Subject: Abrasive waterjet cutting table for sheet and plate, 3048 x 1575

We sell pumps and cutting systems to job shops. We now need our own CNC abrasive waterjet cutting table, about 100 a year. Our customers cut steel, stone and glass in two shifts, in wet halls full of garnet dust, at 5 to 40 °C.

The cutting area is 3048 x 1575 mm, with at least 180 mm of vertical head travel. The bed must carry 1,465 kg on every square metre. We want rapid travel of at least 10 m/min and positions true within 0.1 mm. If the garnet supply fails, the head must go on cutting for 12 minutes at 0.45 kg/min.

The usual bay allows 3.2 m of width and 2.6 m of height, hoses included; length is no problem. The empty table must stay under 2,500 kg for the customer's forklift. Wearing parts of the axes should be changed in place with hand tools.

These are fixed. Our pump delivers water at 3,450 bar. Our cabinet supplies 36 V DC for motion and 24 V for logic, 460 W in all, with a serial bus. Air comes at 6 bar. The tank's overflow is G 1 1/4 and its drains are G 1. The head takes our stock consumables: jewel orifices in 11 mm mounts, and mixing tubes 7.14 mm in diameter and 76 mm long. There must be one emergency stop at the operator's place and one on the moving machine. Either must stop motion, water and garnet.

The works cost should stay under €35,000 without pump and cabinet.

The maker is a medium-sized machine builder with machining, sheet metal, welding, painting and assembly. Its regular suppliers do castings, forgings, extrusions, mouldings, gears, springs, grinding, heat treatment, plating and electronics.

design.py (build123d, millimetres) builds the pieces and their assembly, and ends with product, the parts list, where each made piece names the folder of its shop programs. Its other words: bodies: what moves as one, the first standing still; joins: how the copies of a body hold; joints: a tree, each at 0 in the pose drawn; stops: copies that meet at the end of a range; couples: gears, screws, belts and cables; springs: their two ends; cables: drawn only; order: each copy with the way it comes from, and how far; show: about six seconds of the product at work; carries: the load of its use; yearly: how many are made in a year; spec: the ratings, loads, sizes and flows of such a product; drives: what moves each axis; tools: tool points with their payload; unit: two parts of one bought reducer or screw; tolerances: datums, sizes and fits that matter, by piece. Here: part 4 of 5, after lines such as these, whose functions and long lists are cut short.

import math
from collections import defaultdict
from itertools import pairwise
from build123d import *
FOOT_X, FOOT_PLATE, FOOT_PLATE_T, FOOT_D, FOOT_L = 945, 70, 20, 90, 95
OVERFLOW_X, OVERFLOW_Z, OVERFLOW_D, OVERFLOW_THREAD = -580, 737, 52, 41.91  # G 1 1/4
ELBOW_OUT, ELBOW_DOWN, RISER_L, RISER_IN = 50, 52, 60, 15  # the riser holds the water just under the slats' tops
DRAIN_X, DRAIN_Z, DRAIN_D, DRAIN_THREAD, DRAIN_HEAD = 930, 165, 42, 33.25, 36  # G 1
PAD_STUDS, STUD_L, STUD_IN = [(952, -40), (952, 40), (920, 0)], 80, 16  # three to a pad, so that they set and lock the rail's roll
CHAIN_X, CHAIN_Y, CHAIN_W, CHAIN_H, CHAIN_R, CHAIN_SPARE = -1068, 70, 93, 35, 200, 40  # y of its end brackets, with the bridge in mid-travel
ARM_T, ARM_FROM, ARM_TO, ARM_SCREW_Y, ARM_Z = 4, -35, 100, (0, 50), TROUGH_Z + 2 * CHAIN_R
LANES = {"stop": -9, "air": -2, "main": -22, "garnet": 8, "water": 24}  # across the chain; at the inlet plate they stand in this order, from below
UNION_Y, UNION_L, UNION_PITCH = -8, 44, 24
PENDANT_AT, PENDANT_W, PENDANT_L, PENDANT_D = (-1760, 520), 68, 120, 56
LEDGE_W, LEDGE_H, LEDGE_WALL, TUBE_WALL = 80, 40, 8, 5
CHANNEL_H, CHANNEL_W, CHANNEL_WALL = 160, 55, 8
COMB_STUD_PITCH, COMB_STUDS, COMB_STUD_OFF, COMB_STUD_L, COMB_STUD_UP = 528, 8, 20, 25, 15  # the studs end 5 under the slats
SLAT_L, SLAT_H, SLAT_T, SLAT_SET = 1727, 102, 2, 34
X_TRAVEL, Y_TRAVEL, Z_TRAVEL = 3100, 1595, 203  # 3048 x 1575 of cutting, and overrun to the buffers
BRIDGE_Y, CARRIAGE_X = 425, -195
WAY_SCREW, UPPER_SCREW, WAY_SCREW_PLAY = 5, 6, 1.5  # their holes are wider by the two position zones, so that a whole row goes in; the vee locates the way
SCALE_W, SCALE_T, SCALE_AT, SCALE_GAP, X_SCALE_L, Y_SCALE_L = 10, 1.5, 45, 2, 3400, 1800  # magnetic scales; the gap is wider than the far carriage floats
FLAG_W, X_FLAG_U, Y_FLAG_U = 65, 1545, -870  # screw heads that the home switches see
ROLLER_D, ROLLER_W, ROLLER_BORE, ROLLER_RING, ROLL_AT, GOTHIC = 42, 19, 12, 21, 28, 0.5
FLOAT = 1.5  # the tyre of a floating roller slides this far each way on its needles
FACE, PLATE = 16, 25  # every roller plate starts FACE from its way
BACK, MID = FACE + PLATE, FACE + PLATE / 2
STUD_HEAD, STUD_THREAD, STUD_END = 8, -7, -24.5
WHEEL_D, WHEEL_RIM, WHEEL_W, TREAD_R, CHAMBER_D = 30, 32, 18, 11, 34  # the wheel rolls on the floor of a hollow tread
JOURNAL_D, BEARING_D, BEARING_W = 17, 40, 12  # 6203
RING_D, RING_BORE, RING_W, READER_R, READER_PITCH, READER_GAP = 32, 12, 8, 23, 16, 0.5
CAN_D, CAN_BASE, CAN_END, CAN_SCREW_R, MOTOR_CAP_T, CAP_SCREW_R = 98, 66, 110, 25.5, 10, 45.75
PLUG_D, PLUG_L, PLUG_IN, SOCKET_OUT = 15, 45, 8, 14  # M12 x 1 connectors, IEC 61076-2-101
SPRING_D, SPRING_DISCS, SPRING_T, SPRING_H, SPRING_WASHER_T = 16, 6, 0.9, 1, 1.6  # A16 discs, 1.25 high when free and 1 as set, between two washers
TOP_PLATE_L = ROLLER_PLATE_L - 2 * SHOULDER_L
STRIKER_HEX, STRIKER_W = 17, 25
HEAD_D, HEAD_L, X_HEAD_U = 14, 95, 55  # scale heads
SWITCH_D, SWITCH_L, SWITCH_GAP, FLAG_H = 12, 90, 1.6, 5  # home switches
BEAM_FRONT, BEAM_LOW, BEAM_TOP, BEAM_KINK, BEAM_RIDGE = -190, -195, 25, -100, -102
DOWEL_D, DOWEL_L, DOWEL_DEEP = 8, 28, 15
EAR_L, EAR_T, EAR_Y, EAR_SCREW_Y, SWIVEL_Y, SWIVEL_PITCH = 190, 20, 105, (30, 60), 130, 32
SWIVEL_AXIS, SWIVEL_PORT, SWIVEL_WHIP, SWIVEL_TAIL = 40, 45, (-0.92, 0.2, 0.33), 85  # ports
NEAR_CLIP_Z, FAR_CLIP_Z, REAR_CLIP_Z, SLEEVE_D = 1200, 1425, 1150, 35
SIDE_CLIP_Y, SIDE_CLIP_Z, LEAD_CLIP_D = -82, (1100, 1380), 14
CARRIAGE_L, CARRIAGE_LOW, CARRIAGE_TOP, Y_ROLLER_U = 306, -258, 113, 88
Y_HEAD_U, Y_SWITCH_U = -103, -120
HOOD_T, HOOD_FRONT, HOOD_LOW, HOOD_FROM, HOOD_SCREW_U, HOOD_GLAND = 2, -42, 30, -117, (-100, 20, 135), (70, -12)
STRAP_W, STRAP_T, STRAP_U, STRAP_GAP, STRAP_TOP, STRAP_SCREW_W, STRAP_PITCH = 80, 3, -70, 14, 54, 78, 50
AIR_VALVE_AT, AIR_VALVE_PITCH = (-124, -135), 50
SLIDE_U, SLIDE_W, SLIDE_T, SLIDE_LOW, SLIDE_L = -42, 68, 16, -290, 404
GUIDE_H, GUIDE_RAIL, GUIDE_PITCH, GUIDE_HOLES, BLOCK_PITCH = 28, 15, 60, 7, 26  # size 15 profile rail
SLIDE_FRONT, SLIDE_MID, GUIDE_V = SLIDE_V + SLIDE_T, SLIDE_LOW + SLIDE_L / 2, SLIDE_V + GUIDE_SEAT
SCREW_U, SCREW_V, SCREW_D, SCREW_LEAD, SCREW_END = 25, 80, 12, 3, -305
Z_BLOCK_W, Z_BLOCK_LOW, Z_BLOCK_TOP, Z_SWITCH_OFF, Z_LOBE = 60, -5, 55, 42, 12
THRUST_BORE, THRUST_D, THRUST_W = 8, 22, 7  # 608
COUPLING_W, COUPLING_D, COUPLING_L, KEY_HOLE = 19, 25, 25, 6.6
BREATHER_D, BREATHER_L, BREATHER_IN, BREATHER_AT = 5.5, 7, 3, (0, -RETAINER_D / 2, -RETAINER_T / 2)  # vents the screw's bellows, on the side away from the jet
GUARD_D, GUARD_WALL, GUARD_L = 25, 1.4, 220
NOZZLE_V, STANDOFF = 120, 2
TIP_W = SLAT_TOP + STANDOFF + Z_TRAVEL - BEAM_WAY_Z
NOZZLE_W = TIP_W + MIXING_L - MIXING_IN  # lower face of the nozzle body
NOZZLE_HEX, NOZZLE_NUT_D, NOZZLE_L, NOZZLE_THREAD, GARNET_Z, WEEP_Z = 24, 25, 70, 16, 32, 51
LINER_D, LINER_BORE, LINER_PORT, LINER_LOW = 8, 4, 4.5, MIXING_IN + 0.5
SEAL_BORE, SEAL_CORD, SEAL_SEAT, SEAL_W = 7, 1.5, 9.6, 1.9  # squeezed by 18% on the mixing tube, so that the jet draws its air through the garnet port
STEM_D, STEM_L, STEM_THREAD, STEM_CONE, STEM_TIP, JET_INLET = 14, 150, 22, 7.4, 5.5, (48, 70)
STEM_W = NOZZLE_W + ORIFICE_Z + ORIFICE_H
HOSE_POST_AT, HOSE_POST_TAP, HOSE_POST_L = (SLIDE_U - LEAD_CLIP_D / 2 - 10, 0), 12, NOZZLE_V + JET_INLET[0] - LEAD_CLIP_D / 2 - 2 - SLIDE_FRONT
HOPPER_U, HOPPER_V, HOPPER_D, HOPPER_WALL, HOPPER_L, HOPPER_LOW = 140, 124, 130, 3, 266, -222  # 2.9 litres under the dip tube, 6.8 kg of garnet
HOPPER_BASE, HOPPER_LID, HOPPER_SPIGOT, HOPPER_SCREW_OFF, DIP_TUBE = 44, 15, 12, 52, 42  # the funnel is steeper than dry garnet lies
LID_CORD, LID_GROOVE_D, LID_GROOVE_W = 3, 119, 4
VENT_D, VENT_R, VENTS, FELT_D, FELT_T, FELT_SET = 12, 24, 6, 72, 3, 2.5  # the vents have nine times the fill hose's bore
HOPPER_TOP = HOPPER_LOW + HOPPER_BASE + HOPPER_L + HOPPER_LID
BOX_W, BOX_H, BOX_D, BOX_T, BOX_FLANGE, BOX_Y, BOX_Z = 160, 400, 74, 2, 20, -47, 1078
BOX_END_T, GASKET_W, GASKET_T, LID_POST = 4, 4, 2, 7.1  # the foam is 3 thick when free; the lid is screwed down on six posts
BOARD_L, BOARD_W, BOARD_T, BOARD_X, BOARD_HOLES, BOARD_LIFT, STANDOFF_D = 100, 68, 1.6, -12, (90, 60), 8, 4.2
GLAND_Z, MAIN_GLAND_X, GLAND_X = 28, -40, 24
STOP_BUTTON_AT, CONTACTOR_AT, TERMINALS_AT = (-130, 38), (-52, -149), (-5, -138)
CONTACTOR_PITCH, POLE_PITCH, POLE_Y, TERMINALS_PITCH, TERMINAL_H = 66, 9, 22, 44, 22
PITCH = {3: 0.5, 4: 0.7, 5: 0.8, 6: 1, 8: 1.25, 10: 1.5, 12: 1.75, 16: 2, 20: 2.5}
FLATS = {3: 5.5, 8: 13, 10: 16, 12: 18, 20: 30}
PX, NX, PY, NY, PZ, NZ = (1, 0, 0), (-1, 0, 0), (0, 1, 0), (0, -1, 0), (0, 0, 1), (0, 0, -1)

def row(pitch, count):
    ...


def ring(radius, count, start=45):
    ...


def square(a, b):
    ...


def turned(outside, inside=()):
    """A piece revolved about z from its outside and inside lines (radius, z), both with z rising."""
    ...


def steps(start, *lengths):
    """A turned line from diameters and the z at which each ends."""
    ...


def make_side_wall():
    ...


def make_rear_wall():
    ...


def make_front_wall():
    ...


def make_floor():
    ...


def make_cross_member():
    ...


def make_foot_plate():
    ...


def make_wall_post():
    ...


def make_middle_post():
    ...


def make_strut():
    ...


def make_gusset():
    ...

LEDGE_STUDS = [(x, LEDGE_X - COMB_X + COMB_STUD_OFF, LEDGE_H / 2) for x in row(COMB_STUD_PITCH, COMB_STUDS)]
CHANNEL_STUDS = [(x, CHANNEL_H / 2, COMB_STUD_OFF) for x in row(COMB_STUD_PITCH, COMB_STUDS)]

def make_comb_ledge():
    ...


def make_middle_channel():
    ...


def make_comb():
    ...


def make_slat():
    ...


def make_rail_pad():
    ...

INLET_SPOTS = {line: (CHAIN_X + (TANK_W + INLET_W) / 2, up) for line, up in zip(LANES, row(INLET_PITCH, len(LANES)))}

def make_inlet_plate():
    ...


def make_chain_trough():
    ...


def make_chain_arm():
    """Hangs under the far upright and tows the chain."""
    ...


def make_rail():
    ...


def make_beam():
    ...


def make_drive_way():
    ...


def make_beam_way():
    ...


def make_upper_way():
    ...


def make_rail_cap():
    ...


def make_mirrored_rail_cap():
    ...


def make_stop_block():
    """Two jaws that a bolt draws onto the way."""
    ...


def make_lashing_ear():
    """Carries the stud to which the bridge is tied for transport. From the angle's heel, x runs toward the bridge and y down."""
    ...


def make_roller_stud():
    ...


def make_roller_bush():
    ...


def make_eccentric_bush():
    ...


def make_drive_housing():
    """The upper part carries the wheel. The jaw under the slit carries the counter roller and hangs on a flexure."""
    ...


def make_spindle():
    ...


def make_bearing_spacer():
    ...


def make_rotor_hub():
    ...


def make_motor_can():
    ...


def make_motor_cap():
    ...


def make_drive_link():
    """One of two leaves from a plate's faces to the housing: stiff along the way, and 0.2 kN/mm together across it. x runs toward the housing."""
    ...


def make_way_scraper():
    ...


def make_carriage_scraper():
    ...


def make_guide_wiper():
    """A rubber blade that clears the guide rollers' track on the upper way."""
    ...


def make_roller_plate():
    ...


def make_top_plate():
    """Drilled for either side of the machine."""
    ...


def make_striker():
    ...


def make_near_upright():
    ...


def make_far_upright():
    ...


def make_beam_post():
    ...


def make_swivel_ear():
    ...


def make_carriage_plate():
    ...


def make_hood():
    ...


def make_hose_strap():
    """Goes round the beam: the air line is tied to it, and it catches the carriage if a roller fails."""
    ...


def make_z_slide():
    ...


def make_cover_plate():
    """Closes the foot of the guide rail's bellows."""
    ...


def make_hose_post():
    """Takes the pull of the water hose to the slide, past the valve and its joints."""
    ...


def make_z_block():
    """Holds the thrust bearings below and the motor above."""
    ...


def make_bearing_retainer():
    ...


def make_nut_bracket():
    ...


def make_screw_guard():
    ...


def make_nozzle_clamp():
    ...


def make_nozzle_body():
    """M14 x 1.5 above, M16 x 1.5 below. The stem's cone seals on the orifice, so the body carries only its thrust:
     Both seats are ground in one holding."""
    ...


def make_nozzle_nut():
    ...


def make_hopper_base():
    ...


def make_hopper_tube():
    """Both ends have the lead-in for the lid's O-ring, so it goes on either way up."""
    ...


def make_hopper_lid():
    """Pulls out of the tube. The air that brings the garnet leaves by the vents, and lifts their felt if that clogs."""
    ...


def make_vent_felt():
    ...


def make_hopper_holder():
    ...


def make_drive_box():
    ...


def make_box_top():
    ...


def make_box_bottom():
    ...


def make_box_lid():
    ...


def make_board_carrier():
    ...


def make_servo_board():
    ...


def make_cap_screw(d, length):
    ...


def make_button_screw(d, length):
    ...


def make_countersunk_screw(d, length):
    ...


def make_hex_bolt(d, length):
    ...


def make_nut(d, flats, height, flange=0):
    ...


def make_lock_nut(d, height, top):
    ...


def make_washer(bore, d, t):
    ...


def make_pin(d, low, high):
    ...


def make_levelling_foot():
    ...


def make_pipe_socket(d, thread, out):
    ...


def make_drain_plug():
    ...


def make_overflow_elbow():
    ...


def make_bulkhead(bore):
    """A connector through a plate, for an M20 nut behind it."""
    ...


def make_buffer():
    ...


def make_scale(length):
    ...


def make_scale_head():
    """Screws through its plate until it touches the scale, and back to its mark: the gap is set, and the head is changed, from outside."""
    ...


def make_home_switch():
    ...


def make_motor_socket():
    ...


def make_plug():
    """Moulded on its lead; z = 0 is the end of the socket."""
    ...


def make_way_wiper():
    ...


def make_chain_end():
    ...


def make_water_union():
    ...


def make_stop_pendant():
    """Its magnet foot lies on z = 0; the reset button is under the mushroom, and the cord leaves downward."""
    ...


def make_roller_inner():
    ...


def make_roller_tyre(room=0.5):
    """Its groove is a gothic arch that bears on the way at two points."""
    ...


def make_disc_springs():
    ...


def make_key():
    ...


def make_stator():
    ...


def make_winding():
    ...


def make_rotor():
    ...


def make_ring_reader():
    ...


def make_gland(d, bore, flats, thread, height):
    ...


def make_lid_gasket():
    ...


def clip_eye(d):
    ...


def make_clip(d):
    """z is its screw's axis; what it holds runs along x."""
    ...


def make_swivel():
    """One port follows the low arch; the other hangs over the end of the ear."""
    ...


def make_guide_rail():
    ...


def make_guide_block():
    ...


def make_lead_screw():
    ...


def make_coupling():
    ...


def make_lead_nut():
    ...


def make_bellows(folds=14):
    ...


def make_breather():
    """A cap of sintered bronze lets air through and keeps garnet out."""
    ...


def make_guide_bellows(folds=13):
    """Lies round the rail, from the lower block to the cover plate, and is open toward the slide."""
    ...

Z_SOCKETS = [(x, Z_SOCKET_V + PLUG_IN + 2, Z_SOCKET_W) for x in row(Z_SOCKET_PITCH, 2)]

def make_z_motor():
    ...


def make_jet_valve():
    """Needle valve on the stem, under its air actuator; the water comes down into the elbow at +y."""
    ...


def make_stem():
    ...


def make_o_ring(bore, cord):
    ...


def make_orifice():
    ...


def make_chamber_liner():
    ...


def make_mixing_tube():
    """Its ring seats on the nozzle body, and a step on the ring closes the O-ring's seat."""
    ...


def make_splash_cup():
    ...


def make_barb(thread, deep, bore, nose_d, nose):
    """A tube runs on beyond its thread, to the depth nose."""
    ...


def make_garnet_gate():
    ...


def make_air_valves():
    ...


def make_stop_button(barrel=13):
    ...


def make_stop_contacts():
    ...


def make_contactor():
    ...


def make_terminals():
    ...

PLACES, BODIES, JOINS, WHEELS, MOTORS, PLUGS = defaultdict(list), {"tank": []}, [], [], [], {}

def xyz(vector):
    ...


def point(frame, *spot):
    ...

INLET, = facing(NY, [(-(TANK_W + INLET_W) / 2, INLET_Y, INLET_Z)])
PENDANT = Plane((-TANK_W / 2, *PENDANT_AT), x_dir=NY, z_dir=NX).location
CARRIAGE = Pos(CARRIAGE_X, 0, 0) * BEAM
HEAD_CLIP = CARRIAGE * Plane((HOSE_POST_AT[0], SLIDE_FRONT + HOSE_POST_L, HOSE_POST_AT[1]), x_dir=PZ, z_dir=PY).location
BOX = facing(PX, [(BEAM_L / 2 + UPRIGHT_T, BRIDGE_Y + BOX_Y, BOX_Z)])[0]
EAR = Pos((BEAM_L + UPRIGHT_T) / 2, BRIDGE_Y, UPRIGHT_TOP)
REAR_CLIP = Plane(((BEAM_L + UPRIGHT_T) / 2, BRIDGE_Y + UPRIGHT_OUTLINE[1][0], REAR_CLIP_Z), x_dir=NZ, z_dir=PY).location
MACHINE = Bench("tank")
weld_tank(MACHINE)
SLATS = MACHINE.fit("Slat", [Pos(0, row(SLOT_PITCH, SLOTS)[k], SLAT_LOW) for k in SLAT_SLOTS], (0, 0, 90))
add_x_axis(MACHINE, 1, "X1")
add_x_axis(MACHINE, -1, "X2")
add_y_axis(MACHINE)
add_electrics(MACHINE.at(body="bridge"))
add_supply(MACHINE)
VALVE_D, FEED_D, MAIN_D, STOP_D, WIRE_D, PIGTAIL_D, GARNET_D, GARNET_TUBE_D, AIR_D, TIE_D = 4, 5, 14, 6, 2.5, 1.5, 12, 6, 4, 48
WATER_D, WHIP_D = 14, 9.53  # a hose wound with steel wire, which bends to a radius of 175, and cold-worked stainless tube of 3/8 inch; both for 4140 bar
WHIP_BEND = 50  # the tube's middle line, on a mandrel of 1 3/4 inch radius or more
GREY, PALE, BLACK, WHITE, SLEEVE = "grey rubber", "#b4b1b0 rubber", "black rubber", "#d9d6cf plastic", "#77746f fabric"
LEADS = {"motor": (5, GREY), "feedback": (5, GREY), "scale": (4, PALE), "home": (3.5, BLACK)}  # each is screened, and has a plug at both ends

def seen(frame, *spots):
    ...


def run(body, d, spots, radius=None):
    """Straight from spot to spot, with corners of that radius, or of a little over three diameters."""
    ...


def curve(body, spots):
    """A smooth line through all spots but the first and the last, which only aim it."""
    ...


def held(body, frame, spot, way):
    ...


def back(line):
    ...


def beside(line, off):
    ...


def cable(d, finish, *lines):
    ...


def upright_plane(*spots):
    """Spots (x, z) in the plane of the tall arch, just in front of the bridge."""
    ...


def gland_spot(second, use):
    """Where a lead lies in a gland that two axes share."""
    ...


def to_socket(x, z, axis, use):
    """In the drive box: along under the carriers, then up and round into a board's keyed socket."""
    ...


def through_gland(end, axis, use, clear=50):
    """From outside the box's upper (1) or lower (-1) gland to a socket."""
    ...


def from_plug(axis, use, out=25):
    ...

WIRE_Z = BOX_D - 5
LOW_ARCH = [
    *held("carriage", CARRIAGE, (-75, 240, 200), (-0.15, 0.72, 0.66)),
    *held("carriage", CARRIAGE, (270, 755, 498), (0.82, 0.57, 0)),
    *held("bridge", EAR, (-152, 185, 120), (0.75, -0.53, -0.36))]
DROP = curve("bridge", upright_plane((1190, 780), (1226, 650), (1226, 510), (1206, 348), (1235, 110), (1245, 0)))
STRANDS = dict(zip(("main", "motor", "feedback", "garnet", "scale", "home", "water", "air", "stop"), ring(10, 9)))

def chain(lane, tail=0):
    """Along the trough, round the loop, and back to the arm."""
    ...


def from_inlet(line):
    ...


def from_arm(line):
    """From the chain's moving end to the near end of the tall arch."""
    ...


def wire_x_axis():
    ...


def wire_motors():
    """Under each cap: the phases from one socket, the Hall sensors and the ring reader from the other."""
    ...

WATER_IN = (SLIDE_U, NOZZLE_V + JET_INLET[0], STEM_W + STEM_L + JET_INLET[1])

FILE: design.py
def wire_carriage():
    (u, v), (valve_u, valve_w), top, gather = HOOD_GLAND, AIR_VALVE_AT, CARRIAGE_TOP + 50, (-45, 150, 165)
    descent = seen(EAR, (-105, SWIVEL_Y + 10, 98), (-20, SWIVEL_Y - 60, 60), (62, SWIVEL_Y - 70, -10), (70, SWIVEL_Y - 90, -120))
    for (use, (d, finish)), (du, dv), side, w in zip(LEADS.items(), ring(7, 4), (-143, -137, -125, -131), (86, 80, 68, 74)):
        start = from_plug("Y", use)
        hood = [(side, start[1][1] - CARRIAGE.position.Y, w), (side, v + dv, w), (u + du, v + dv, w), (u + du, v + dv, top), gather]
        cable(d, finish, run("carriage", d, start + seen(CARRIAGE, *hood)), LOW_ARCH, run("bridge", d, descent + through_gland(1, "Y", use)))
        if ("Z", use) in PLUGS:
            rise = seen(CARRIAGE, (SCREW_U, 195, 90)) * (use == "home") + seen(CARRIAGE, (-25, 200, 155), (-45, 215, 175))
            cable(d, finish, run("carriage", d, from_plug("Z", use, 18) + rise), LOW_ARCH, run("bridge", d, descent + through_gland(1, "Z", use)))

    coil = [(valve_u - 9.5, BACK + 40, valve_w), (valve_u - 9.5, 100, valve_w), (-149, 100, 92), (-149, v, 92), (u, v, 92), (u, v, top), gather]
    across, up = gland_spot(False, "scale")
    x, y, z = terminal("valve supply", 1)[0]
    strip = seen(BOX, (GLAND_X + across, BOX_H / 2 + 50, GLAND_Z + up), (GLAND_X + across, 0, GLAND_Z + up), (x, -80, z - 4), (x, STRIP_END, z - 4))
    cable(VALVE_D, GREY, run("carriage", VALVE_D, seen(CARRIAGE, *coil)), LOW_ARCH, run("bridge", VALVE_D, descent + strip))

    # Water, garnet and air pass under the drive box and come up behind the near upright. The water goes by the swivel; the air goes round the beam beside the strap.
    swivel, whip = EAR * Pos(0, SWIVEL_Y, EAR_T), Vector(SWIVEL_WHIP).normalized()
    under = run("bridge", GARNET_D, [*upright_plane((1205, 740), (1235, 650)), (1250, 500, 650), (1303, 620, 735), *seen(REAR_CLIP, *[(along, *clip_eye(SLEEVE_D)) for along in (110, -50)])], WHIP_BEND)
    cable(WATER_D, BLACK, from_inlet("water"), held("bridge", Location(), (CHAIN_X + LANES["water"], BRIDGE_Y + UNION_Y + UNION_L / 2, ARM_Z + CHAIN_H / 2), NY))
    cable(WHIP_D, "stainless steel", from_arm("water"), beside(under, STRANDS["water"]), held("bridge", swivel, (0, SWIVEL_TAIL, 0), PZ))
    cable(WATER_D, GREY, held("slide", CARRIAGE, WATER_IN, PZ), held("slide", HEAD_CLIP, (0, *clip_eye(LEAD_CLIP_D)), PX), LOW_ARCH,
          held("bridge", swivel, whip * SWIVEL_PORT + (0, 0, SWIVEL_AXIS), -whip))
    over = seen(EAR, (-105, SWIVEL_Y + 45, 92), (-45, SWIVEL_Y + 60, 20), (-45, SWIVEL_Y + 60, -70))
    fill = seen(CARRIAGE, (HOPPER_U, HOPPER_V, HOPPER_TOP + FELT_SET + 16), (HOPPER_U, HOPPER_V, 168), (0, 150, 168))
    cable(GARNET_D, PALE, from_inlet("garnet"), from_arm("garnet"), beside(under, STRANDS["garnet"]), back(run("carriage", GARNET_D, fill) + LOW_ARCH + run("bridge", GARNET_D, over)))
    ports = [(valve_u + du, BACK + 7, valve_w - AIR_VALVE_PITCH / 2 - 14) for du in row(13, 3)]
    round_beam = [(-130, y, z) for y, z in ((-120, -365), (BEAM_FRONT - 22, CARRIAGE_LOW), (BEAM_FRONT - 22, BEAM_KINK + 8), (BEAM_RIDGE, STRAP_TOP + 12), (v - 8, 66))]
    air = [ports[0], (*ports[0][:2], -290), *round_beam, (u, v - 9, 66), (u, v - 9, top), gather]
    cable(AIR_D, WHITE, from_inlet("air"), from_arm("air"), beside(under, STRANDS["air"]), back(run("carriage", AIR_D, seen(CARRIAGE, *air)) + LOW_ARCH + run("bridge", AIR_D, over)))

    actuator = (SLIDE_U, NOZZLE_V, STEM_W + STEM_L + 100)
    cable(AIR_D, WHITE, run("carriage", AIR_D, seen(CARRIAGE, ports[1], (*ports[1][:2], -235), (-124, 150, -235), (-120, 155, -205))),
          run("slide", AIR_D, seen(CARRIAGE, (-105, 145, -100), (-105, 140, -65), (*actuator[:2], -65), actuator)))
    gate = (HOPPER_U + 39, HOPPER_V, HOPPER_LOW - 12)
    behind = [(*ports[2][:2], -285), (ports[2][0], 5, -285), (205, 5, -285), (205, *gate[1:])]
    cable(AIR_D, WHITE, run("carriage", AIR_D, seen(CARRIAGE, ports[2], *behind, gate)))
    # The garnet tube is free from gate to barb. Its bow stands behind the head, clear of the tank's rim, and opens as the head goes down
    bow = held("carriage", CARRIAGE, (0, 185, -215), (-0.65, 0.75, 0)) + held("carriage", CARRIAGE, (-65, 275, -295), NZ)
    cable(GARNET_TUBE_D, WHITE, held("carriage", CARRIAGE, (HOPPER_U - 25, HOPPER_V, HOPPER_LOW - 16), NX), bow,
          held("slide", CARRIAGE, (SLIDE_U, NOZZLE_V + 26, NOZZLE_W + GARNET_Z), NY))


DECKS = (("36 V", "valve supply", "stop chain", "coil", "bus A", "bus B"), ("0 V", "24 V", "pump loop", "jet", "garnet", "earth"))
STRIP_END = TERMINALS_AT[1] + TERMINALS_PITCH / 2 - 5
CABLE_ENDS = {"main": (MAIN_GLAND_X - 4, 10 - BOX_H / 2, GLAND_Z), "stop": (MAIN_GLAND_X + 7.5, 10 - BOX_H / 2, GLAND_Z)}
CONTACTOR_POLES = (("K1", "K2"), ("K3", "K4"), ("K5", "K6"), ("K7", "K8"), ("A1", "A2"))  # four contacts that close, and the coil
STOP_POLES = (("S11", "S12"), ("S21", "S22"))
WIRING = [
    ("main", "K1"), ("K2", "36 V"),  # the drives
    ("24 V", "K3"), ("K4", "valve supply"),  # the jet and garnet valves
    ("24 V", "stop"), ("stop", "S11"), ("S12", "stop chain"),  # through the pendant's stop contact, and then the bridge's
    ("stop chain", "stop"), ("stop", "coil"), ("coil", "A1"), ("A2", "0 V"),  # the pendant's reset button pulls the contactor in,
    ("stop chain", "K5"), ("K6", "coil"),  # and it then holds itself
    ("pump loop", "stop"), ("stop", "S21"), ("S22", "K7"), ("K8", "main"),  # the second channel
    *[("main", name) for name in (*DECKS[0][4:], *DECKS[1])]]


def terminal(name, side):
    """The spots from a terminal up to where the wires lie. A block has a clamp on either side (1, -1) of each deck."""
    find = lambda table: next(((k, names.index(name)) for k, names in enumerate(table) if name in names), None)
    if name in CABLE_ENDS:
        x, y, z = CABLE_ENDS[name]
        spots = [(x, y, z), (x, y + 9, z)]
    elif at := find(STOP_POLES):
        x, y, z = BOX_W / 2 - BOX_T - 45, STOP_BUTTON_AT[0] + row(10, 2)[at[0]], 42 + 10 * at[1]
        spots = [(x, y, z), (x - 14 + 4 * at[1], y, z)]
    elif at := find(CONTACTOR_POLES):
        spots = [(CONTACTOR_AT[0] + row(POLE_PITCH, 5)[at[0]], CONTACTOR_AT[1] + row(2 * POLE_Y, 2)[at[1]], BOARD_LIFT + TERMINAL_H)]
    else:
        deck, block = find(DECKS)
        spots = [(TERMINALS_AT[0] + row(6, 6)[block], TERMINALS_AT[1] + side * (5 + 8 * deck), BOARD_LIFT + TERMINAL_H)]
    return spots + [(*spots[-1][:2], WIRE_Z)]


def wire_box():
    loop = curve("bridge", [*upright_plane((1226, 510), (1203, 420), (1216, 372), (1260, 350), (1305, 372), (1326, 425), (1365, 595)), (1265, 295, 735), (1193, 338, 830)])
    for line, d in (("main", MAIN_D), ("stop", STOP_D)):
        x, y, z = CABLE_ENDS[line]
        cable(d, PALE, from_inlet(line), from_arm(line), beside(DROP[:2] + loop, STRANDS[line]), run("bridge", d, seen(BOX, (x, y - 35, z), (x, y, z))))
    for start, end in WIRING:  # they cross in one layer
        cable(WIRE_D, BLACK, run("bridge", WIRE_D, seen(BOX, *terminal(start, 1), *terminal(end, -1)[::-1])))
    for x, axis in zip(row(6, 6), ("Z", "Y", "X2", "X1")):
        cable(FEED_D, GREY, run("bridge", FEED_D, seen(BOX, (TERMINALS_AT[0] + x, STRIP_END, 20)) + to_socket(TERMINALS_AT[0] + x, 20, axis, "feed")))
    cord = (0, -PENDANT_L / 2 - 20, PENDANT_D / 2)  # coiled, and 5 m long when drawn out
    cable(STOP_D, BLACK, held("tank", PENDANT, cord, NY), held("tank", PENDANT, (-400, -400, 40), NX), held("tank", INLET, (*INLET_SPOTS["stop"], 40), NZ))


for lane in row((CHAIN_W - CHAIN_H) / 2, 3):  # the chain's links
    cable(CHAIN_H, "black plastic", chain(lane))
wire_x_axis()
wire_motors()
wire_carriage()
wire_box()


def copies(piece, shape):
    return [place * shape for place in PLACES[piece]]


def male(d, low, high, pitch=None, at=(0, 0)):
    return {"male": True, "d": d, "pitch": pitch or PITCH[d], "from": [*at, low], "to": [*at, high]}


def female(*sizes, **more):
    return male(*sizes, **more) | {"male": False}


def tapped(d, out, spots, depth, pitch=None):
    return [{"male": False, "d": d, "pitch": pitch or PITCH[d], "from": spot, "to": xyz(Vector(spot) - Vector(out) * depth)} for spot in spots]


def made(folder, material, finish, *threads):
    return {"folder": folder, "material": material, "finish": finish} | ({"threads": list(threads)} if threads else {})


def placed(zone, d, spots):
    """Holes of that size, each by a point on its axis, whose places are held within the zone."""
    return [{"at": list(spot), "d": d, "position": zone} for spot in spots]


def bought(name, material, finish, grams, *threads):
    return {"bought": name, "material": material, "finish": finish, "grams": grams} | ({"threads": list(threads)} if threads else {})


STEEL, ALLOY, SHEET = "mild steel S235", "aluminium 6061-T6", "aluminium 5052-H32"
PENDANT_NAME = "emergency stop pendant with two NC contacts 10 A and a reset button, magnet foot, 5 m coiled cord, IP65"
RED, OXIDE = "#b8364e paint", "#7d5b3e paint"
NOZZLE_X = CARRIAGE_X + SLIDE_U
X_RANGE = [-X_TRAVEL / 2 - BRIDGE_Y, X_TRAVEL / 2 - BRIDGE_Y]
Y_RANGE = [-Y_TRAVEL / 2 - NOZZLE_X, Y_TRAVEL / 2 - NOZZLE_X]
TIP = point(CARRIAGE, SLIDE_U, NOZZLE_V, TIP_W)
THRUST, TRAVERSE = 2.4 / (WHEEL_D / 2000), 212  # N from 2.4 N m on the wheel; 12.7 m/min
PEAK_THRUST = round(THRUST * 2.6 / 2.1)  # at the boards' current limit, just before the wheel slips
BED_LOAD = round(1465 * 9.81 * 3.708 * SLAT_L / 1000, -3)  # N, from 1465 kg on each square metre

if __name__ == "__main__":
    assembly = Compound(children=[
        *copies("Floor", make_floor()),  # Floor
        *copies("Cross member", make_cross_member()),  # Cross member
        *copies("Foot plate", make_foot_plate()),  # Foot plate
        *copies("Inlet plate", make_inlet_plate()),  # Inlet plate
        *copies("Chain trough", make_chain_trough()),  # Chain trough
        *copies("Chain arm", make_chain_arm()),  # Chain arm
        *copies("Middle post", make_middle_post()),  # Middle post
        *copies("Wall post", make_wall_post()),  # Wall post
        *copies("Strut", make_strut()),  # Strut
        *copies("Gusset", make_gusset()),  # Gusset
        *copies("Side wall", make_side_wall()),  # Side wall
        *copies("Front wall", make_front_wall()),  # Front wall
        *copies("Rear wall", make_rear_wall()),  # Rear wall
        *copies("Rail pad", make_rail_pad()),  # Rail pad
        *copies("Middle channel", make_middle_channel()),  # Middle channel
        *copies("Comb ledge", make_comb_ledge()),  # Comb ledge
        *copies("Comb", make_comb()),  # Comb
        *copies("Slat", make_slat()),  # Slat
        *copies("Rail", make_rail()),  # Rail
        *copies("Beam", make_beam()),  # Beam
        *copies("Drive way", make_drive_way()),  # Drive way
        *copies("Upper way", make_upper_way()),  # Upper way
        *copies("Beam way", make_beam_way()),  # Beam way
        *copies("Rail cap", make_rail_cap()),  # Rail cap
        *copies("Mirrored rail cap", make_mirrored_rail_cap()),  # Mirrored rail cap
        *copies("Lashing ear", make_lashing_ear()),  # Lashing ear
        *copies("Cover plate", make_cover_plate()),  # Cover plate
        *copies("Drive link", make_drive_link()),  # Drive link
        *copies("Hopper holder", make_hopper_holder()),  # Hopper holder
        *copies("Roller stud", make_roller_stud()),  # Roller stud
        *copies("Roller bush", make_roller_bush()),  # Roller bush
        *copies("Eccentric bush", make_eccentric_bush()),  # Eccentric bush
        *copies("Bearing spacer", make_bearing_spacer()),  # Bearing spacer
        *copies("Striker", make_striker()),  # Striker
        *copies("Hose post", make_hose_post()),  # Hose post
        *copies("Nozzle body", make_nozzle_body()),  # Nozzle body
        *copies("Nozzle nut", make_nozzle_nut()),  # Nozzle nut
        *copies("Spindle", make_spindle()),  # Spindle
        *copies("Drive housing", make_drive_housing()),  # Drive housing
        *copies("Roller plate", make_roller_plate()),  # Roller plate
        *copies("Top plate", make_top_plate()),  # Top plate
        *copies("Near upright", make_near_upright()),  # Near upright
        *copies("Far upright", make_far_upright()),  # Far upright
        *copies("Beam post", make_beam_post()),  # Beam post
        *copies("Swivel ear", make_swivel_ear()),  # Swivel ear
        *copies("Carriage plate", make_carriage_plate()),  # Carriage plate
        *copies("Motor can", make_motor_can()),  # Motor can
        *copies("Stop block", make_stop_block()),  # Stop block
        *copies("Rotor hub", make_rotor_hub()),  # Rotor hub
        *copies("Z slide", make_z_slide()),  # Z slide
        *copies("Z block", make_z_block()),  # Z block
        *copies("Bearing retainer", make_bearing_retainer()),  # Bearing retainer
        *copies("Nut bracket", make_nut_bracket()),  # Nut bracket
        *copies("Screw guard", make_screw_guard()),  # Screw guard
        *copies("Nozzle clamp", make_nozzle_clamp()),  # Nozzle clamp
        *copies("Hopper base", make_hopper_base()),  # Hopper base
        *copies("Motor cap", make_motor_cap()),  # Motor cap
        *copies("Hopper lid", make_hopper_lid()),  # Hopper lid
        *copies("Hood", make_hood()),  # Hood
        *copies("Hose strap", make_hose_strap()),  # Hose strap
        *copies("Board carrier", make_board_carrier()),  # Board carrier
        *copies("Drive box", make_drive_box()),  # Drive box
        *copies("Box top", make_box_top()),  # Box top
        *copies("Box bottom", make_box_bottom()),  # Box bottom
        *copies("Box lid", make_box_lid()),  # Box lid
        *copies("Way scraper", make_way_scraper()),  # Way scraper
        *copies("Carriage scraper", make_carriage_scraper()),  # Carriage scraper
        *copies("Guide wiper", make_guide_wiper()),  # Guide wiper
        *copies("Vent felt", make_vent_felt()),  # Vent felt
        *copies("Hopper tube", make_hopper_tube()),  # Hopper tube
        *copies("Servo board", make_servo_board()),  # Servo board
        *copies("Way screw", make_countersunk_screw(WAY_SCREW, 30)),  # Way screw
        *copies("Upper way screw", make_countersunk_screw(UPPER_SCREW, 65)),  # Upper way screw
        *copies("Can screw", make_countersunk_screw(5, 16)),  # Can screw
        *copies("Retainer screw", make_countersunk_screw(4, 12)),  # Retainer screw
        *copies("Home flag", make_cap_screw(5, 8)),  # Home flag
        *copies("Cap screw", make_cap_screw(3, 16)),  # Cap screw
        *copies("Link screw", make_button_screw(5, 10)),  # Link screw
        *copies("Foot screw", make_cap_screw(10, 45)),  # Foot screw
        *copies("Top plate screw", make_cap_screw(8, 30)),  # Top plate screw
        *copies("Guide rail screw", make_cap_screw(4, 20)),  # Guide rail screw
        *copies("Guide block screw", make_cap_screw(4, 20)),  # Guide block screw
        *copies("Z stop screw", make_hex_bolt(10, 50)),  # Z stop screw
        *copies("Nut screw", make_cap_screw(4, 14)),  # Nut screw
        *copies("Z motor screw", make_cap_screw(4, 14)),  # Z motor screw
        *copies("Z block screw", make_cap_screw(6, 80)),  # Z block screw
        *copies("Slide screw", make_cap_screw(6, 30)),  # Slide screw
        *copies("Pinch screw", make_cap_screw(5, 30)),  # Pinch screw
        *copies("Air valve screw", make_cap_screw(4, 22)),  # Air valve screw
        *copies("Upright screw", make_cap_screw(10, 60)),  # Upright screw
        *copies("Fixing screw", make_cap_screw(3, 12)),  # Fixing screw
        *copies("Ear screw", make_cap_screw(6, 25)),  # Ear screw
        *copies("Swivel screw", make_cap_screw(6, 30)),  # Swivel screw
        *copies("Reader screw", make_button_screw(3, 12)),  # Reader screw
        *copies("Spindle screw", make_button_screw(6, 16)),  # Spindle screw
        *copies("Box screw", make_button_screw(6, 12)),  # Box screw
        *copies("Scraper screw", make_button_screw(4, 12)),  # Scraper screw
        *copies("Bracket screw", make_button_screw(5, 12)),  # Bracket screw
        *copies("Rail cap screw", make_button_screw(4, 10)),  # Rail cap screw
        *copies("Carrier screw", make_button_screw(4, 8)),  # Carrier screw
        *copies("Lid screw", make_button_screw(4, 6)),  # Lid screw
        *copies("Board screw", make_button_screw(3, 6)),  # Board screw
        *copies("Preload bolt", make_hex_bolt(8, 70)),  # Preload bolt
        *copies("Stop bolt", make_hex_bolt(8, 60)),  # Stop bolt
        *copies("Lashing bolt", make_hex_bolt(8, 30)),  # Lashing bolt
        *copies("Lashing nut", make_nut(8, FLATS[8], 6.8)),  # Lashing nut
        *copies("Jam nut", make_nut(12, FLATS[12], 6)),  # Jam nut
        *copies("Foot nut", make_nut(20, FLATS[20], 10)),  # Foot nut
        *copies("Thrust nut", make_lock_nut(8, 6.8, 9.2)),  # Thrust nut
        *copies("Spring washer", make_washer(8.4, 16, SPRING_WASHER_T)),  # Spring washer
        *copies("Rail stud", make_pin(12, -STUD_L, 0)),  # Rail stud
        *copies("Plate dowel", make_pin(6, 0, 24)),  # Plate dowel
        *copies("Clamp dowel", make_pin(8, 0, 16)),  # Clamp dowel
        *copies("Upright dowel", make_pin(DOWEL_D, 0, DOWEL_L)),  # Upright dowel
        *copies("Spindle bearing inner", make_washer(JOURNAL_D, 24.4, BEARING_W)),  # Spindle bearing inner
        *copies("Spindle bearing outer", make_washer(24.9, BEARING_D, BEARING_W)),  # Spindle bearing outer
        *copies("Thrust bearing inner", make_washer(THRUST_BORE, 12.5, THRUST_W)),  # Thrust bearing inner
        *copies("Thrust bearing outer", make_washer(13, THRUST_D, THRUST_W)),  # Thrust bearing outer
        *copies("Clinch nut", turned(steps(-0.9, (5.4, 0), (7.9, 2)), steps(-0.9, (4, 2)))),  # Clinch nut
        *copies("Lid post", make_washer(4, LID_POST, BOX_T + GASKET_T)),  # Lid post
        *copies("Standoff", make_washer(3, STANDOFF_D, BOARD_LIFT)),  # Standoff
        *copies("Mixing tube seal", make_o_ring(SEAL_BORE, SEAL_CORD)),  # Mixing tube seal
        *copies("Lid seal", make_o_ring(LID_GROOVE_D, LID_CORD)),  # Lid seal
        *copies("Comb stud", make_pin(8, -COMB_STUD_L, 0)),  # Comb stud
        *copies("Levelling foot", make_levelling_foot()),  # Levelling foot
        *copies("Overflow socket", make_pipe_socket(OVERFLOW_D, OVERFLOW_THREAD, 8)),  # Overflow socket
        *copies("Drain socket", make_pipe_socket(DRAIN_D, DRAIN_THREAD, 0)),  # Drain socket
        *copies("Overflow elbow", make_overflow_elbow()),  # Overflow elbow
        *copies("Overflow riser", make_washer(OVERFLOW_THREAD - 6.5, OVERFLOW_THREAD, RISER_L)),  # Overflow riser
        *copies("Drain plug", make_drain_plug()),  # Drain plug
        *copies("Comb nut", make_nut(8, FLATS[8], 8, 17.9)),  # Comb nut
        *copies("Rail nut", make_nut(12, FLATS[12], 12, 26)),  # Rail nut
        *copies("Roller nut", make_nut(12, FLATS[12], 12, 26)),  # Roller nut
        *copies("Power socket", make_bulkhead(8)),  # Power socket
        *copies("Pendant socket", make_bulkhead(6)),  # Pendant socket
        *copies("Water bulkhead", make_bulkhead(3.2)),  # Water bulkhead
        *copies("Air bulkhead", make_bulkhead(4)),  # Air bulkhead
        *copies("Garnet bulkhead", make_bulkhead(9)),  # Garnet bulkhead
        *copies("Bulkhead nut", make_nut(20, 24, 3)),  # Bulkhead nut
        *copies("Switch nut", make_nut(SWITCH_D, 15, 2.5)),  # Switch nut
        *copies("Head nut", make_nut(HEAD_D, 17, 3)),  # Head nut
        *copies("Gland nut", make_nut(32, 36, 4)),  # Gland nut
        *copies("Buffer", make_buffer()),  # Buffer
        *copies("X scale", make_scale(X_SCALE_L)),  # X scale
        *copies("Y scale", make_scale(Y_SCALE_L)),  # Y scale
        *copies("Scale head", make_scale_head()),  # Scale head
        *copies("Home switch", make_home_switch()),  # Home switch
        *copies("Roller race", make_roller_inner()),  # Roller race
        *copies("Roller tyre", make_roller_tyre()),  # Roller tyre
        *copies("Floating race", make_roller_inner()),  # Floating race
        *copies("Floating tyre", make_roller_tyre(FLOAT)),  # Floating tyre
        *copies("Way wiper", make_way_wiper()),  # Way wiper
        *copies("Key", make_key()),  # Key
        *copies("Disc springs", make_disc_springs()),  # Disc springs
        *copies("Spindle washer", make_washer(6.4, 17, 3)),  # Spindle washer
        *copies("Stator", make_stator()),  # Stator
        *copies("Winding", make_winding()),  # Winding
        *copies("Rotor", make_rotor()),  # Rotor
        *copies("Encoder ring", make_washer(RING_BORE, RING_D, RING_W)),  # Encoder ring
        *copies("Ring reader", make_ring_reader()),  # Ring reader
        *copies("Motor socket", make_motor_socket()),  # Motor socket
        *copies("Feedback socket", make_motor_socket()),  # Feedback socket
        *copies("Motor plug", make_plug()),  # Motor plug
        *copies("Signal plug", make_plug()),  # Signal plug
        *copies("Conduit gland", make_gland(32, 25, 36, 8, 31)),  # Conduit gland
        *copies("Lid gasket", make_lid_gasket()),  # Lid gasket
        *copies("Guide rail", make_guide_rail()),  # Guide rail
        *copies("Guide block", make_guide_block()),  # Guide block
        *copies("Lead screw", make_lead_screw()),  # Lead screw
        *copies("Lead nut", make_lead_nut()),  # Lead nut
        *copies("Bellows", make_bellows()),  # Bellows
        *copies("Breather", make_breather()),  # Breather
        *copies("Guide bellows", make_guide_bellows()),  # Guide bellows
        *copies("Key hole plug", turned(steps(-5, (KEY_HOLE + 0.2, 0), (10, 1.5)))),  # Key hole plug
        *copies("Guard plug", turned(steps(-8, (GUARD_D - 2 * GUARD_WALL - 0.1, 0), (GUARD_D, 3)))),  # Guard plug
        *copies("Coupling", make_coupling()),  # Coupling

        *copies("Z motor", make_z_motor()),  # Z motor
        *copies("Z motor shaft", make_pin(THRUST_BORE, -21, 39)),  # Z motor shaft
        *copies("Jet valve", make_jet_valve()),  # Jet valve
        *copies("Nozzle stem", make_stem()),  # Nozzle stem
        *copies("Orifice", make_orifice()),  # Orifice
        *copies("Chamber liner", make_chamber_liner()),  # Chamber liner
        *copies("Mixing tube", make_mixing_tube()),  # Mixing tube
        *copies("Splash cup", make_splash_cup()),  # Splash cup
        *copies("Garnet barb", make_barb(6, 5, 3, LINER_PORT - 0.1, 7.5)),  # Garnet barb
        *copies("Fill barb", make_barb(16, 14, 10, 12, DIP_TUBE)),  # Fill barb
        *copies("Garnet gate", make_garnet_gate()),  # Garnet gate
        *copies("Air valves", make_air_valves()),  # Air valves
        *copies("Swivel", make_swivel()),  # Swivel
        *copies("Water union", make_water_union()),  # Water union
        *copies("Chain end", make_chain_end()),  # Chain end
        *copies("Hose clip", make_clip(SLEEVE_D)),  # Hose clip
        *copies("Lead clip", make_clip(LEAD_CLIP_D)),  # Lead clip
        *copies("Stop button", make_stop_button()),  # Stop button
        *copies("Stop contacts", make_stop_contacts()),  # Stop contacts
        *copies("Stop pendant", make_stop_pendant()),  # Stop pendant
        *copies("Pendant button", make_stop_button(0)),  # Pendant button
        *copies("Contactor", make_contactor()),  # Contactor
        *copies("Terminals", make_terminals()),  # Terminals
    ])

product = {
    "name": "CNC abrasive waterjet cutting table, 3048 x 1575",
    "yearly": 100,
    "pieces": {
        "Floor": made("floor", STEEL, RED),
        "Cross member": made("cross_member", STEEL, RED),
        "Foot plate": made("foot_plate", STEEL, RED),
        "Inlet plate": made("inlet_plate", STEEL, RED),
        "Chain trough": made("chain_trough", STEEL, RED),
        "Chain arm": made("chain_arm", STEEL, RED),
        "Middle post": made("middle_post", STEEL, RED),
        "Wall post": made("wall_post", STEEL, RED),
        "Strut": made("strut", STEEL, RED),
        "Gusset": made("gusset", STEEL, RED),
        "Side wall": made("side_wall", STEEL, RED),
        "Front wall": made("front_wall", STEEL, RED),
        "Rear wall": made("rear_wall", STEEL, RED),
        "Rail pad": made("rail_pad", STEEL, RED),
        "Middle channel": made("middle_channel", STEEL, OXIDE, *tapped(8, PY, CHANNEL_STUDS, CHANNEL_WALL)),
        "Comb ledge": made("comb_ledge", STEEL, OXIDE, *tapped(8, PZ, LEDGE_STUDS, LEDGE_WALL)),
        "Comb": made("comb", STEEL, OXIDE),
        "Slat": made("slat", "galvanised steel S250GD", "zinc steel"),
        "Rail": made("rail", "aluminium 6063-T6", "#9a9994 aluminium"),
        "Beam": made("beam", "aluminium 6063-T6", "#dfe3e6 anodised aluminium"),
        "Drive way": made("drive_way", "hardened shaft steel", "chrome"),
        "Upper way": made("upper_way", "hardened shaft steel", "chrome"),
        "Beam way": made("beam_way", "hardened shaft steel", "chrome"),
        "Rail cap": made("rail_cap", "stainless steel 304", "stainless steel"),
        "Mirrored rail cap": made("mirrored_rail_cap", "stainless steel 304", "stainless steel"),
        "Lashing ear": made("lashing_ear", "stainless steel 304", "stainless steel"),
        "Cover plate": made("cover_plate", "stainless steel 304", "stainless steel"),
        "Drive link": made("drive_link", "stainless spring steel 301", "stainless steel"),
        "Hopper holder": made("hopper_holder", "stainless steel 304", "stainless steel"),
        "Roller stud": made("roller_stud", "stainless steel 303", "stainless steel", male(ROLLER_BORE, STUD_END, STUD_THREAD)),
        "Roller bush": made("roller_bush", "stainless steel 303", "stainless steel"),
        "Eccentric bush": made("eccentric_bush", "stainless steel 303", "stainless steel"),
        "Bearing spacer": made("bearing_spacer", "stainless steel 303", "stainless steel"),
        "Striker": made("striker", "stainless steel 303", "stainless steel", male(10, -14, -3)),
        "Hose post": made("hose_post", ALLOY, "aluminium", male(10, -14, -3)),
        "Nozzle body": made("nozzle_body", "stainless steel 420", "stainless steel", male(NOZZLE_THREAD, 0, 13, 1.5)),
        "Nozzle nut": made("nozzle_nut", "stainless steel 316", "stainless steel", female(NOZZLE_THREAD, -1.5, 12, 1.5)),
        "Spindle": made("spindle", "stainless steel 420", "ground steel"),
        "Drive housing": made("drive_housing", "aluminium 7075-T6", "#8b93a0 anodised aluminium"),
        "Roller plate": made("roller_plate", ALLOY, RED, *tapped(SWITCH_D, NY, [(0, FACE, FLAG_W)], PLATE, 1), *tapped(HEAD_D, NY, [(X_HEAD_U, FACE, SCALE_AT)], PLATE, 1),
                             *tapped(10, PX, [(TOP_PLATE_L / 2, MID, STRIKER_W)], 16.5), *tapped(10, NX, [(-TOP_PLATE_L / 2, MID, STRIKER_W)], 16.5)),
        "Top plate": made("top_plate", ALLOY, RED),
        "Near upright": made("near_upright", ALLOY, RED),
        "Far upright": made("far_upright", ALLOY, RED),
        "Beam post": made("beam_post", ALLOY, RED),
        "Swivel ear": made("swivel_ear", ALLOY, RED),
        "Carriage plate": made("carriage_plate", ALLOY, RED, *tapped(SWITCH_D, NY, [(Y_SWITCH_U, FACE, -FLAG_W)], PLATE, 1), *tapped(HEAD_D, NY, [(Y_HEAD_U, FACE, -SCALE_AT)], PLATE, 1)),
        "Motor can": made("motor_can", ALLOY, RED),
        "Stop block": made("stop_block", ALLOY, "aluminium"),
        "Rotor hub": made("rotor_hub", ALLOY, "aluminium"),
        "Z slide": made("z_slide", ALLOY, "aluminium", *tapped(10, PY, [(HOSE_POST_AT[0], SLIDE_FRONT, HOSE_POST_AT[1])], SLIDE_T)),
        "Z block": made("z_block", ALLOY, "aluminium", female(SWITCH_D, Z_BLOCK_LOW, Z_BLOCK_LOW + Z_LOBE, 1, (SCREW_U, SCREW_V + Z_SWITCH_OFF))),
        "Bearing retainer": made("bearing_retainer", ALLOY, "aluminium"),
        "Nut bracket": made("nut_bracket", ALLOY, "aluminium"),
        "Screw guard": made("screw_guard", ALLOY, "aluminium"),
        "Nozzle clamp": made("nozzle_clamp", ALLOY, "aluminium"),
        "Hopper base": made("hopper_base", ALLOY, "aluminium"),
        "Motor cap": made("motor_cap", ALLOY, "black anodised aluminium"),
        "Hopper lid": made("hopper_lid", ALLOY, "black anodised aluminium"),
        "Hood": made("hood", SHEET, "#74788a paint"),
        "Hose strap": made("hose_strap", SHEET, RED),
        "Board carrier": made("board_carrier", SHEET, "aluminium"),
        "Drive box": made("drive_box", "steel DC01", RED),
        "Box top": made("box_top", STEEL, RED),
        "Box bottom": made("box_bottom", STEEL, RED),
        "Box lid": made("box_lid", "steel DC01", "#2e2c30 paint"),
        "Way scraper": made("way_scraper", SHEET, "#b9bcc2 aluminium"),
        "Carriage scraper": made("carriage_scraper", SHEET, "#b9bcc2 aluminium"),
        "Guide wiper": made("guide_wiper", "rubber NBR", "black rubber"),
        "Vent felt": made("vent_felt", "felt", "#d9d6cf fabric"),
        "Hopper tube": made("hopper_tube", "acrylic", "clear"),
        "Servo board": made("servo_board", "FR4", "green"),
        "Way screw": {"bought": "ISO10642 M5x30", "finish": "blackened steel"},  # stainless A2, black oxidised
        "Upper way screw": {"bought": "ISO10642 M6x65", "finish": "stainless steel"},
        "Can screw": {"bought": "ISO10642 M5x16", "finish": "stainless steel"},
        "Retainer screw": {"bought": "ISO10642 M4x12", "finish": "stainless steel"},
        "Home flag": {"bought": "ISO4762 M5x8", "finish": "stainless steel"},
        "Cap screw": {"bought": "ISO4762 M3x16", "finish": "stainless steel"},
        "Link screw": {"bought": "ISO7380 M5x10", "finish": "stainless steel"},
        "Foot screw": {"bought": "ISO4762 M10x45", "finish": "stainless steel"},
        "Top plate screw": {"bought": "ISO4762 M8x30", "finish": "stainless steel"},
        "Guide rail screw": {"bought": "ISO4762 M4x20", "finish": "stainless steel"},
        "Guide block screw": {"bought": "ISO4762 M4x20", "finish": "stainless steel"},
        "Z stop screw": {"bought": "ISO4017 M10x50", "finish": "stainless steel"},
        "Nut screw": {"bought": "ISO4762 M4x14", "finish": "stainless steel"},
        "Z motor screw": {"bought": "ISO4762 M4x14", "finish": "stainless steel"},
        "Z block screw": {"bought": "ISO4762 M6x80", "finish": "stainless steel"},
        "Slide screw": {"bought": "ISO4762 M6x30", "finish": "stainless steel"},
        "Pinch screw": {"bought": "ISO4762 M5x30", "finish": "stainless steel"},
        "Air valve screw": {"bought": "ISO4762 M4x22", "finish": "stainless steel"},
        "Upright screw": {"bought": "ISO4762 M10x60", "finish": "stainless steel"},
        "Fixing screw": {"bought": "ISO4762 M3x12", "finish": "stainless steel"},
        "Ear screw": {"bought": "ISO4762 M6x25", "finish": "stainless steel"},
        "Swivel screw": {"bought": "ISO4762 M6x30", "finish": "stainless steel"},
        "Reader screw": {"bought": "ISO7380 M3x12", "finish": "stainless steel"},
        "Spindle screw": {"bought": "ISO7380 M6x16", "finish": "stainless steel"},
        "Box screw": {"bought": "ISO7380 M6x12", "finish": "stainless steel"},
        "Scraper screw": {"bought": "ISO7380 M4x12", "finish": "stainless steel"},
        "Bracket screw": {"bought": "ISO7380 M5x12", "finish": "stainless steel"},
        "Rail cap screw": {"bought": "ISO7380 M4x10", "finish": "stainless steel"},
        "Carrier screw": {"bought": "ISO7380 M4x8", "finish": "stainless steel"},
        "Lid screw": {"bought": "ISO7380 M4x6", "finish": "stainless steel"},
        "Board screw": {"bought": "ISO7380 M3x6", "finish": "stainless steel"},
        "Preload bolt": {"bought": "ISO4017 M8x70", "finish": "stainless steel"},
        "Stop bolt": {"bought": "ISO4017 M8x60", "finish": "stainless steel"},
        "Lashing bolt": {"bought": "ISO4017 M8x30", "finish": "stainless steel"},
        "Lashing nut": {"bought": "ISO4032 M8", "finish": "stainless steel"},
        "Jam nut": {"bought": "ISO4035 M12", "finish": "stainless steel"},
        "Foot nut": {"bought": "ISO4035 M20", "finish": "stainless steel"},
        "Thrust nut": {"bought": "ISO7040 M8", "finish": "stainless steel"},
        "Spring washer": {"bought": "ISO7089 M8", "finish": "stainless steel"},
        "Rail stud": {"bought": "ROD M12x80", "finish": "stainless steel"},
        "Plate dowel": {"bought": "ISO2338 6x24", "finish": "stainless steel"},
        "Clamp dowel": {"bought": "ISO2338 8x16", "finish": "stainless steel"},
        "Upright dowel": {"bought": "ISO2338 8x28", "finish": "stainless steel"},
        "Spindle bearing inner": {"bought": "BEARING 6203", "finish": "stainless steel"},  # sealed on both sides, as are all the ball bearings
        "Spindle bearing outer": {"bought": "BEARING 6203", "finish": "stainless steel"},
        "Thrust bearing inner": {"bought": "BEARING 608", "finish": "stainless steel"},
        "Thrust bearing outer": {"bought": "BEARING 608", "finish": "stainless steel"},
        "Clinch nut": {"bought": "CLINCH M4", "finish": "stainless steel"},
        "Lid post": {"bought": "STANDOFF M4x4", "finish": "stainless steel"},
        "Standoff": {"bought": "STANDOFF M3x8", "finish": "stainless steel"},
        "Mixing tube seal": {"bought": "ORING 7x1.5", "finish": "black rubber"},  # NBR
        "Lid seal": {"bought": "ORING 119x3", "finish": "black rubber"},  # NBR
        "Comb stud": {"bought": "ROD M8x25", "finish": "stainless steel"},
        "Levelling foot": bought("steel levelling foot M20 x 95, base 90, 2500 kg", "steel", "zinc steel", 760, male(20, 30, FOOT_L)),
        "Overflow socket": bought("weld-in half coupling G 1 1/4", STEEL, RED, 200, female(OVERFLOW_THREAD, -28, 8, 2.309)),
        "Drain socket": bought("weld-in half coupling G 1", STEEL, RED, 110, female(DRAIN_THREAD, -28, 0, 2.309)),
        "Overflow elbow": bought("street elbow G 1 1/4, galvanised", "malleable iron", "zinc steel", 480, male(OVERFLOW_THREAD, -14, 4, 2.309), *tapped(OVERFLOW_THREAD, NY, [(0, -ELBOW_DOWN, ELBOW_OUT)], RISER_IN + 2, 2.309)),
        "Overflow riser": bought("barrel nipple G 1 1/4 x 60, galvanised", "steel", "zinc steel", 170, male(OVERFLOW_THREAD, 0, RISER_IN + 4, 2.309)),
        "Drain plug": bought("square head pipe plug G 1", "steel", RED, 230, male(DRAIN_THREAD, -16, 0, 2.309)),
        "Comb nut": bought("serrated flange nut M8, DIN 6923, A4", "stainless steel", "stainless steel", 7, female(8, 0, 8)),
        "Rail nut": bought("serrated flange nut M12, DIN 6923, A4", "stainless steel", "stainless steel", 20, female(12, 0, 12)),
        "Roller nut": bought("serrated flange nut M12, DIN 6923, A4", "stainless steel", "stainless steel", 20, female(12, 0, 12)),
        "Power socket": bought("power inlet socket M23, keyed, 36 V 20 A, with 9 signal pins and a bonded shell, IP67", "brass", "nickel", 120, male(20, -32, 0, 1.5)),
        "Pendant socket": bought("bulkhead socket M20, keyed, 6 pins, 24 V 4 A, IP67", "brass", "nickel", 90, male(20, -32, 0, 1.5)),
        "Water bulkhead": bought("high-pressure bulkhead coupling, 4140 bar", "stainless steel", "stainless steel", 190, male(20, -32, 0, 1.5)),
        "Air bulkhead": bought("air bulkhead coupling for a 4 tube, 10 bar", "brass", "nickel", 110, male(20, -32, 0, 1.5)),
        "Garnet bulkhead": bought("hose bulkhead coupling for a 12 hose, 10 bar", "brass", "nickel", 110, male(20, -32, 0, 1.5)),
        "Bulkhead nut": bought("hex lock nut M20x1.5", "brass", "nickel", 5, female(20, 0, 3, 1.5)),
        "Switch nut": bought("hex lock nut M12x1", "brass", "nickel", 2, female(SWITCH_D, 0, 2.5, 1)),
        "Head nut": bought("hex lock nut M14x1", "brass", "nickel", 3, female(HEAD_D, 0, 3, 1)),
        "Gland nut": bought("hex lock nut M32x1.5", "brass", "nickel", 11, female(32, 0, 4, 1.5)),
        "Buffer": bought("rubber bump stop 25 x 30, stud M6 x 10", "rubber", "black rubber", 24, male(6, -10, 0)),
        "X scale": bought("self-adhesive magnetic scale 10 x 1.5 x 3400, 5 mm poles, with cover strip", "stainless steel", "#6f6e68 paint", 210),
        "Y scale": bought("self-adhesive magnetic scale 10 x 1.5 x 1800, 5 mm poles, with cover strip", "stainless steel", "#6f6e68 paint", 110),
        "Scale head": bought("magnetic linear encoder head in a threaded barrel M14 x 95, for 5 mm poles, 1 micron at a gap of 0.1 to 4, RS-422 with index, 5 V 30 mA, M12 plug, IP68", "stainless steel", "stainless steel", 70,
                             male(HEAD_D, 3, HEAD_L - 10, 1), male(12, HEAD_L - 10, HEAD_L, 1)),
        "Home switch": bought("inductive proximity switch M12 x 90, 4 mm on all metals, NPN open collector, 12 V 10 mA, M12 plug, IP68", "brass", "nickel", 40, male(SWITCH_D, 3, SWITCH_L, 1)),
        "Roller race": bought("stainless track roller bearing 12 x 42 x 19, sealed, grooved for a 20 way", "stainless steel", "stainless steel", 35),
        "Roller tyre": bought("stainless track roller bearing 12 x 42 x 19, sealed, grooved for a 20 way", "stainless steel", "stainless steel", 95),
        "Floating race": bought("stainless floating track roller 12 x 42 x 19, needle bearing with 1.5 of end float each way, sealed, grooved for a 20 way", "stainless steel", "stainless steel", 35),
        "Floating tyre": bought("stainless floating track roller 12 x 42 x 19, needle bearing with 1.5 of end float each way, sealed, grooved for a 20 way", "stainless steel", "stainless steel", 80),
        "Way wiper": bought("double-lip wiper 20 x 28 x 4, open, for a supported shaft", "rubber NBR", "black rubber", 1),
        "Key": bought("parallel key 5 x 5 x 20, DIN 6885 A", "steel", "steel", 4),
        "Disc springs": bought("stack of 6 disc springs DIN 2093 A, 16 x 8.2 x 0.9, in series, 1010 N, zinc flake coated", "spring steel", "zinc steel", 6),
        "Spindle washer": bought("thick washer M6, DIN 7349", "stainless steel", "stainless steel", 5),
        "Stator": bought("frameless torque motor 85 x 23, 2.4 N m at 2.1 A, 36 V slow winding, Hall sensors", "laminated silicon steel", "steel", 291),
        "Winding": bought("frameless torque motor 85 x 23, 2.4 N m at 2.1 A, 36 V slow winding, Hall sensors", "copper", "copper", 190),
        "Rotor": bought("frameless torque motor 85 x 23, 2.4 N m at 2.1 A, 36 V slow winding, Hall sensors", "steel", "nickel", 191),
        "Encoder ring": bought("magnetic encoder ring and reader 32, bore 12, 12800 steps, RS-422, 5 V", "steel", "blackened steel", 40),
        "Ring reader": bought("magnetic encoder ring and reader 32, bore 12, 12800 steps, RS-422, 5 V", "plastic", "black plastic", 5),
        "Motor socket": bought("panel socket M12, T-coded, 4 pins, 63 V 12 A, M16 x 1.5 with O-ring, IP68", "brass", "nickel", 22, male(16, -MOTOR_CAP_T, 0, 1.5), male(12, 4, SOCKET_OUT, 1)),
        "Feedback socket": bought("panel socket M12, A-coded, 12 pins, M16 x 1.5 with O-ring, IP68", "brass", "nickel", 22, male(16, -MOTOR_CAP_T, 0, 1.5), male(12, 4, SOCKET_OUT, 1)),
        "Motor plug": bought("plug M12, T-coded, 63 V 12 A, moulded on a screened lead, IP68", "PA6", "black plastic", 16, female(12, -PLUG_IN, 0, 1)),
        "Signal plug": bought("plug M12, A-coded, moulded on a screened lead of twisted pairs, IP68", "PA6", "black plastic", 16, female(12, -PLUG_IN, 0, 1)),
        "Conduit gland": bought("split cable gland M32 x 1.5 for leads with their plugs on, with O-ring and a slit insert, IP66", "brass", "nickel", 85, male(32, -8, 0, 1.5)),
        "Lid gasket": bought("self-adhesive closed-cell EPDM foam strip 4 x 3", "EPDM foam", "black rubber", 2),
        "Guide rail": bought("stainless profile rail 15 x 400 with two carriages, sealed, 8.3 kN", "stainless steel 440C", "ground steel", 580),
        "Guide block": bought("stainless profile rail 15 x 400 with two carriages, sealed, 8.3 kN", "stainless steel 440C", "ground steel", 180, *[female(4, GUIDE_H - 5, GUIDE_H, at=spot) for spot in square(BLOCK_PITCH, BLOCK_PITCH)]),
        "Lead screw": bought("trapezoidal lead screw Tr12x3, self-locking, end machined, with flanged bronze nut", "stainless steel", "stainless steel", 230, male(8, Z_BLOCK_LOW + 2 * THRUST_W - 1, COUPLING_W)),
        "Lead nut": bought("trapezoidal lead screw Tr12x3, self-locking, end machined, with flanged bronze nut", "bronze", "bronze", 175),
        "Bellows": bought("round rubber bellows 22 x 43, 50 to 260 long, with cuff clamps", "rubber", "black rubber", 30),
        "Breather": bought("sintered bronze breather M3, 5.5 x 7", "bronze", "bronze", 1, male(3, -BREATHER_IN, 0)),
        "Guide bellows": bought("folded bellows for a size 15 profile rail, 30 to 250 long, with hook-and-loop ends", "rubber", "black rubber", 25),
        "Key hole plug": bought("blanking plug for a 6.6 hole", "rubber", "black rubber", 0.3),
        "Guard plug": bought("tube plug 25", "ABS", "black plastic", 3),
        "Coupling": bought("beam coupling 25 x 25, bores 6 and 8, with clamp screws, 2 N m", "aluminium", "aluminium", 26),
        "Z motor": bought("brushless servo motor NEMA 23, 36 V, 0.45 N m at 1.8 A, 1000 rpm, with RS-422 encoder, Hall sensors and two M12 sockets, IP65", "steel", "black paint", 700,
                          *[thread | {"male": True} for thread in tapped(12, PY, Z_SOCKETS, PLUG_IN + 2, 1)]),
        "Z motor shaft": bought("brushless servo motor NEMA 23, 36 V, 0.45 N m at 1.8 A, 1000 rpm, with RS-422 encoder, Hall sensors and two M12 sockets, IP65", "steel", "steel", 24),
        "Jet valve": bought("waterjet on/off valve, 4140 bar, opened by air at 6 bar, spring shut", "stainless steel", "stainless steel", 900, female(STEM_D, -STEM_THREAD, 0, 1.5)),
        "Nozzle stem": bought("cold-worked high-pressure nipple 14 x 150, 4140 bar, coned M14 x 1.5 ends", "stainless steel", "stainless steel", 170, male(STEM_D, STEM_CONE, STEM_THREAD + 3, 1.5), male(STEM_D, STEM_L - STEM_THREAD - 3, STEM_L - STEM_CONE, 1.5)),
        "Orifice": bought("jewel orifice 0.36 in its ground mount 11", "stainless steel", "stainless steel", 6),
        "Chamber liner": bought("mixing chamber insert 8 x 4, with a side port", "tungsten carbide", "dark grey paint", 8),
        "Mixing tube": bought("mixing tube 7.14 x 76, bore 0.76, with ring", "tungsten carbide", "dark grey paint", 45),
        "Splash cup": bought("waterjet splash cup 50", "rubber", "grey rubber", 12),
        "Garnet barb": bought("hose barb M6 for a 6 tube", "stainless steel", "stainless steel", 5, male(6, -5, 0)),
        "Fill barb": bought("hose barb M16 for a 12 hose, with a dip tube", "brass", "nickel", 45, male(16, -14, 0)),
        "Garnet gate": bought("air-operated garnet metering gate M12, 0.23 to 0.45 kg/min", "aluminium", "aluminium", 75, male(12, 0, 10)),
        "Air valves": bought("valve island, two 3/2 solenoid valves 24 V 2.5 W, spring return, push-in ports, IP65", "aluminium", "black plastic", 180),
        "Swivel": bought("high-pressure swivel joint, 4140 bar, on its foot", "stainless steel", "stainless steel", 1100, *[female(6, 0, 12, at=(0, y)) for y in row(SWIVEL_PITCH, 2)]),
        "Water union": bought("high-pressure coupling from hose to 3/8 tube, 4140 bar, in its clamp block", "stainless steel", "stainless steel", 170, *[female(6, 0, 10, at=(0, y)) for y in row(UNION_PITCH, 2)]),
        "Chain end": bought("end bracket with strain relief, of an enclosed energy chain 75 x 25, radius 200, 2260 long", "PA6", "black plastic", 60),
        "Hose clip": bought("cushioned loop clamp for a 35 sleeve, M6", "steel", "zinc steel", 20),
        "Lead clip": bought("cushioned loop clamp for a 14 hose, M6", "steel", "zinc steel", 9),
        "Stop button": bought("emergency stop switch for a 22 hole, red mushroom, turn to release, two NC contacts 10 A", "PA6", "red plastic", 28, male(22, -13, 0, 1.5)),
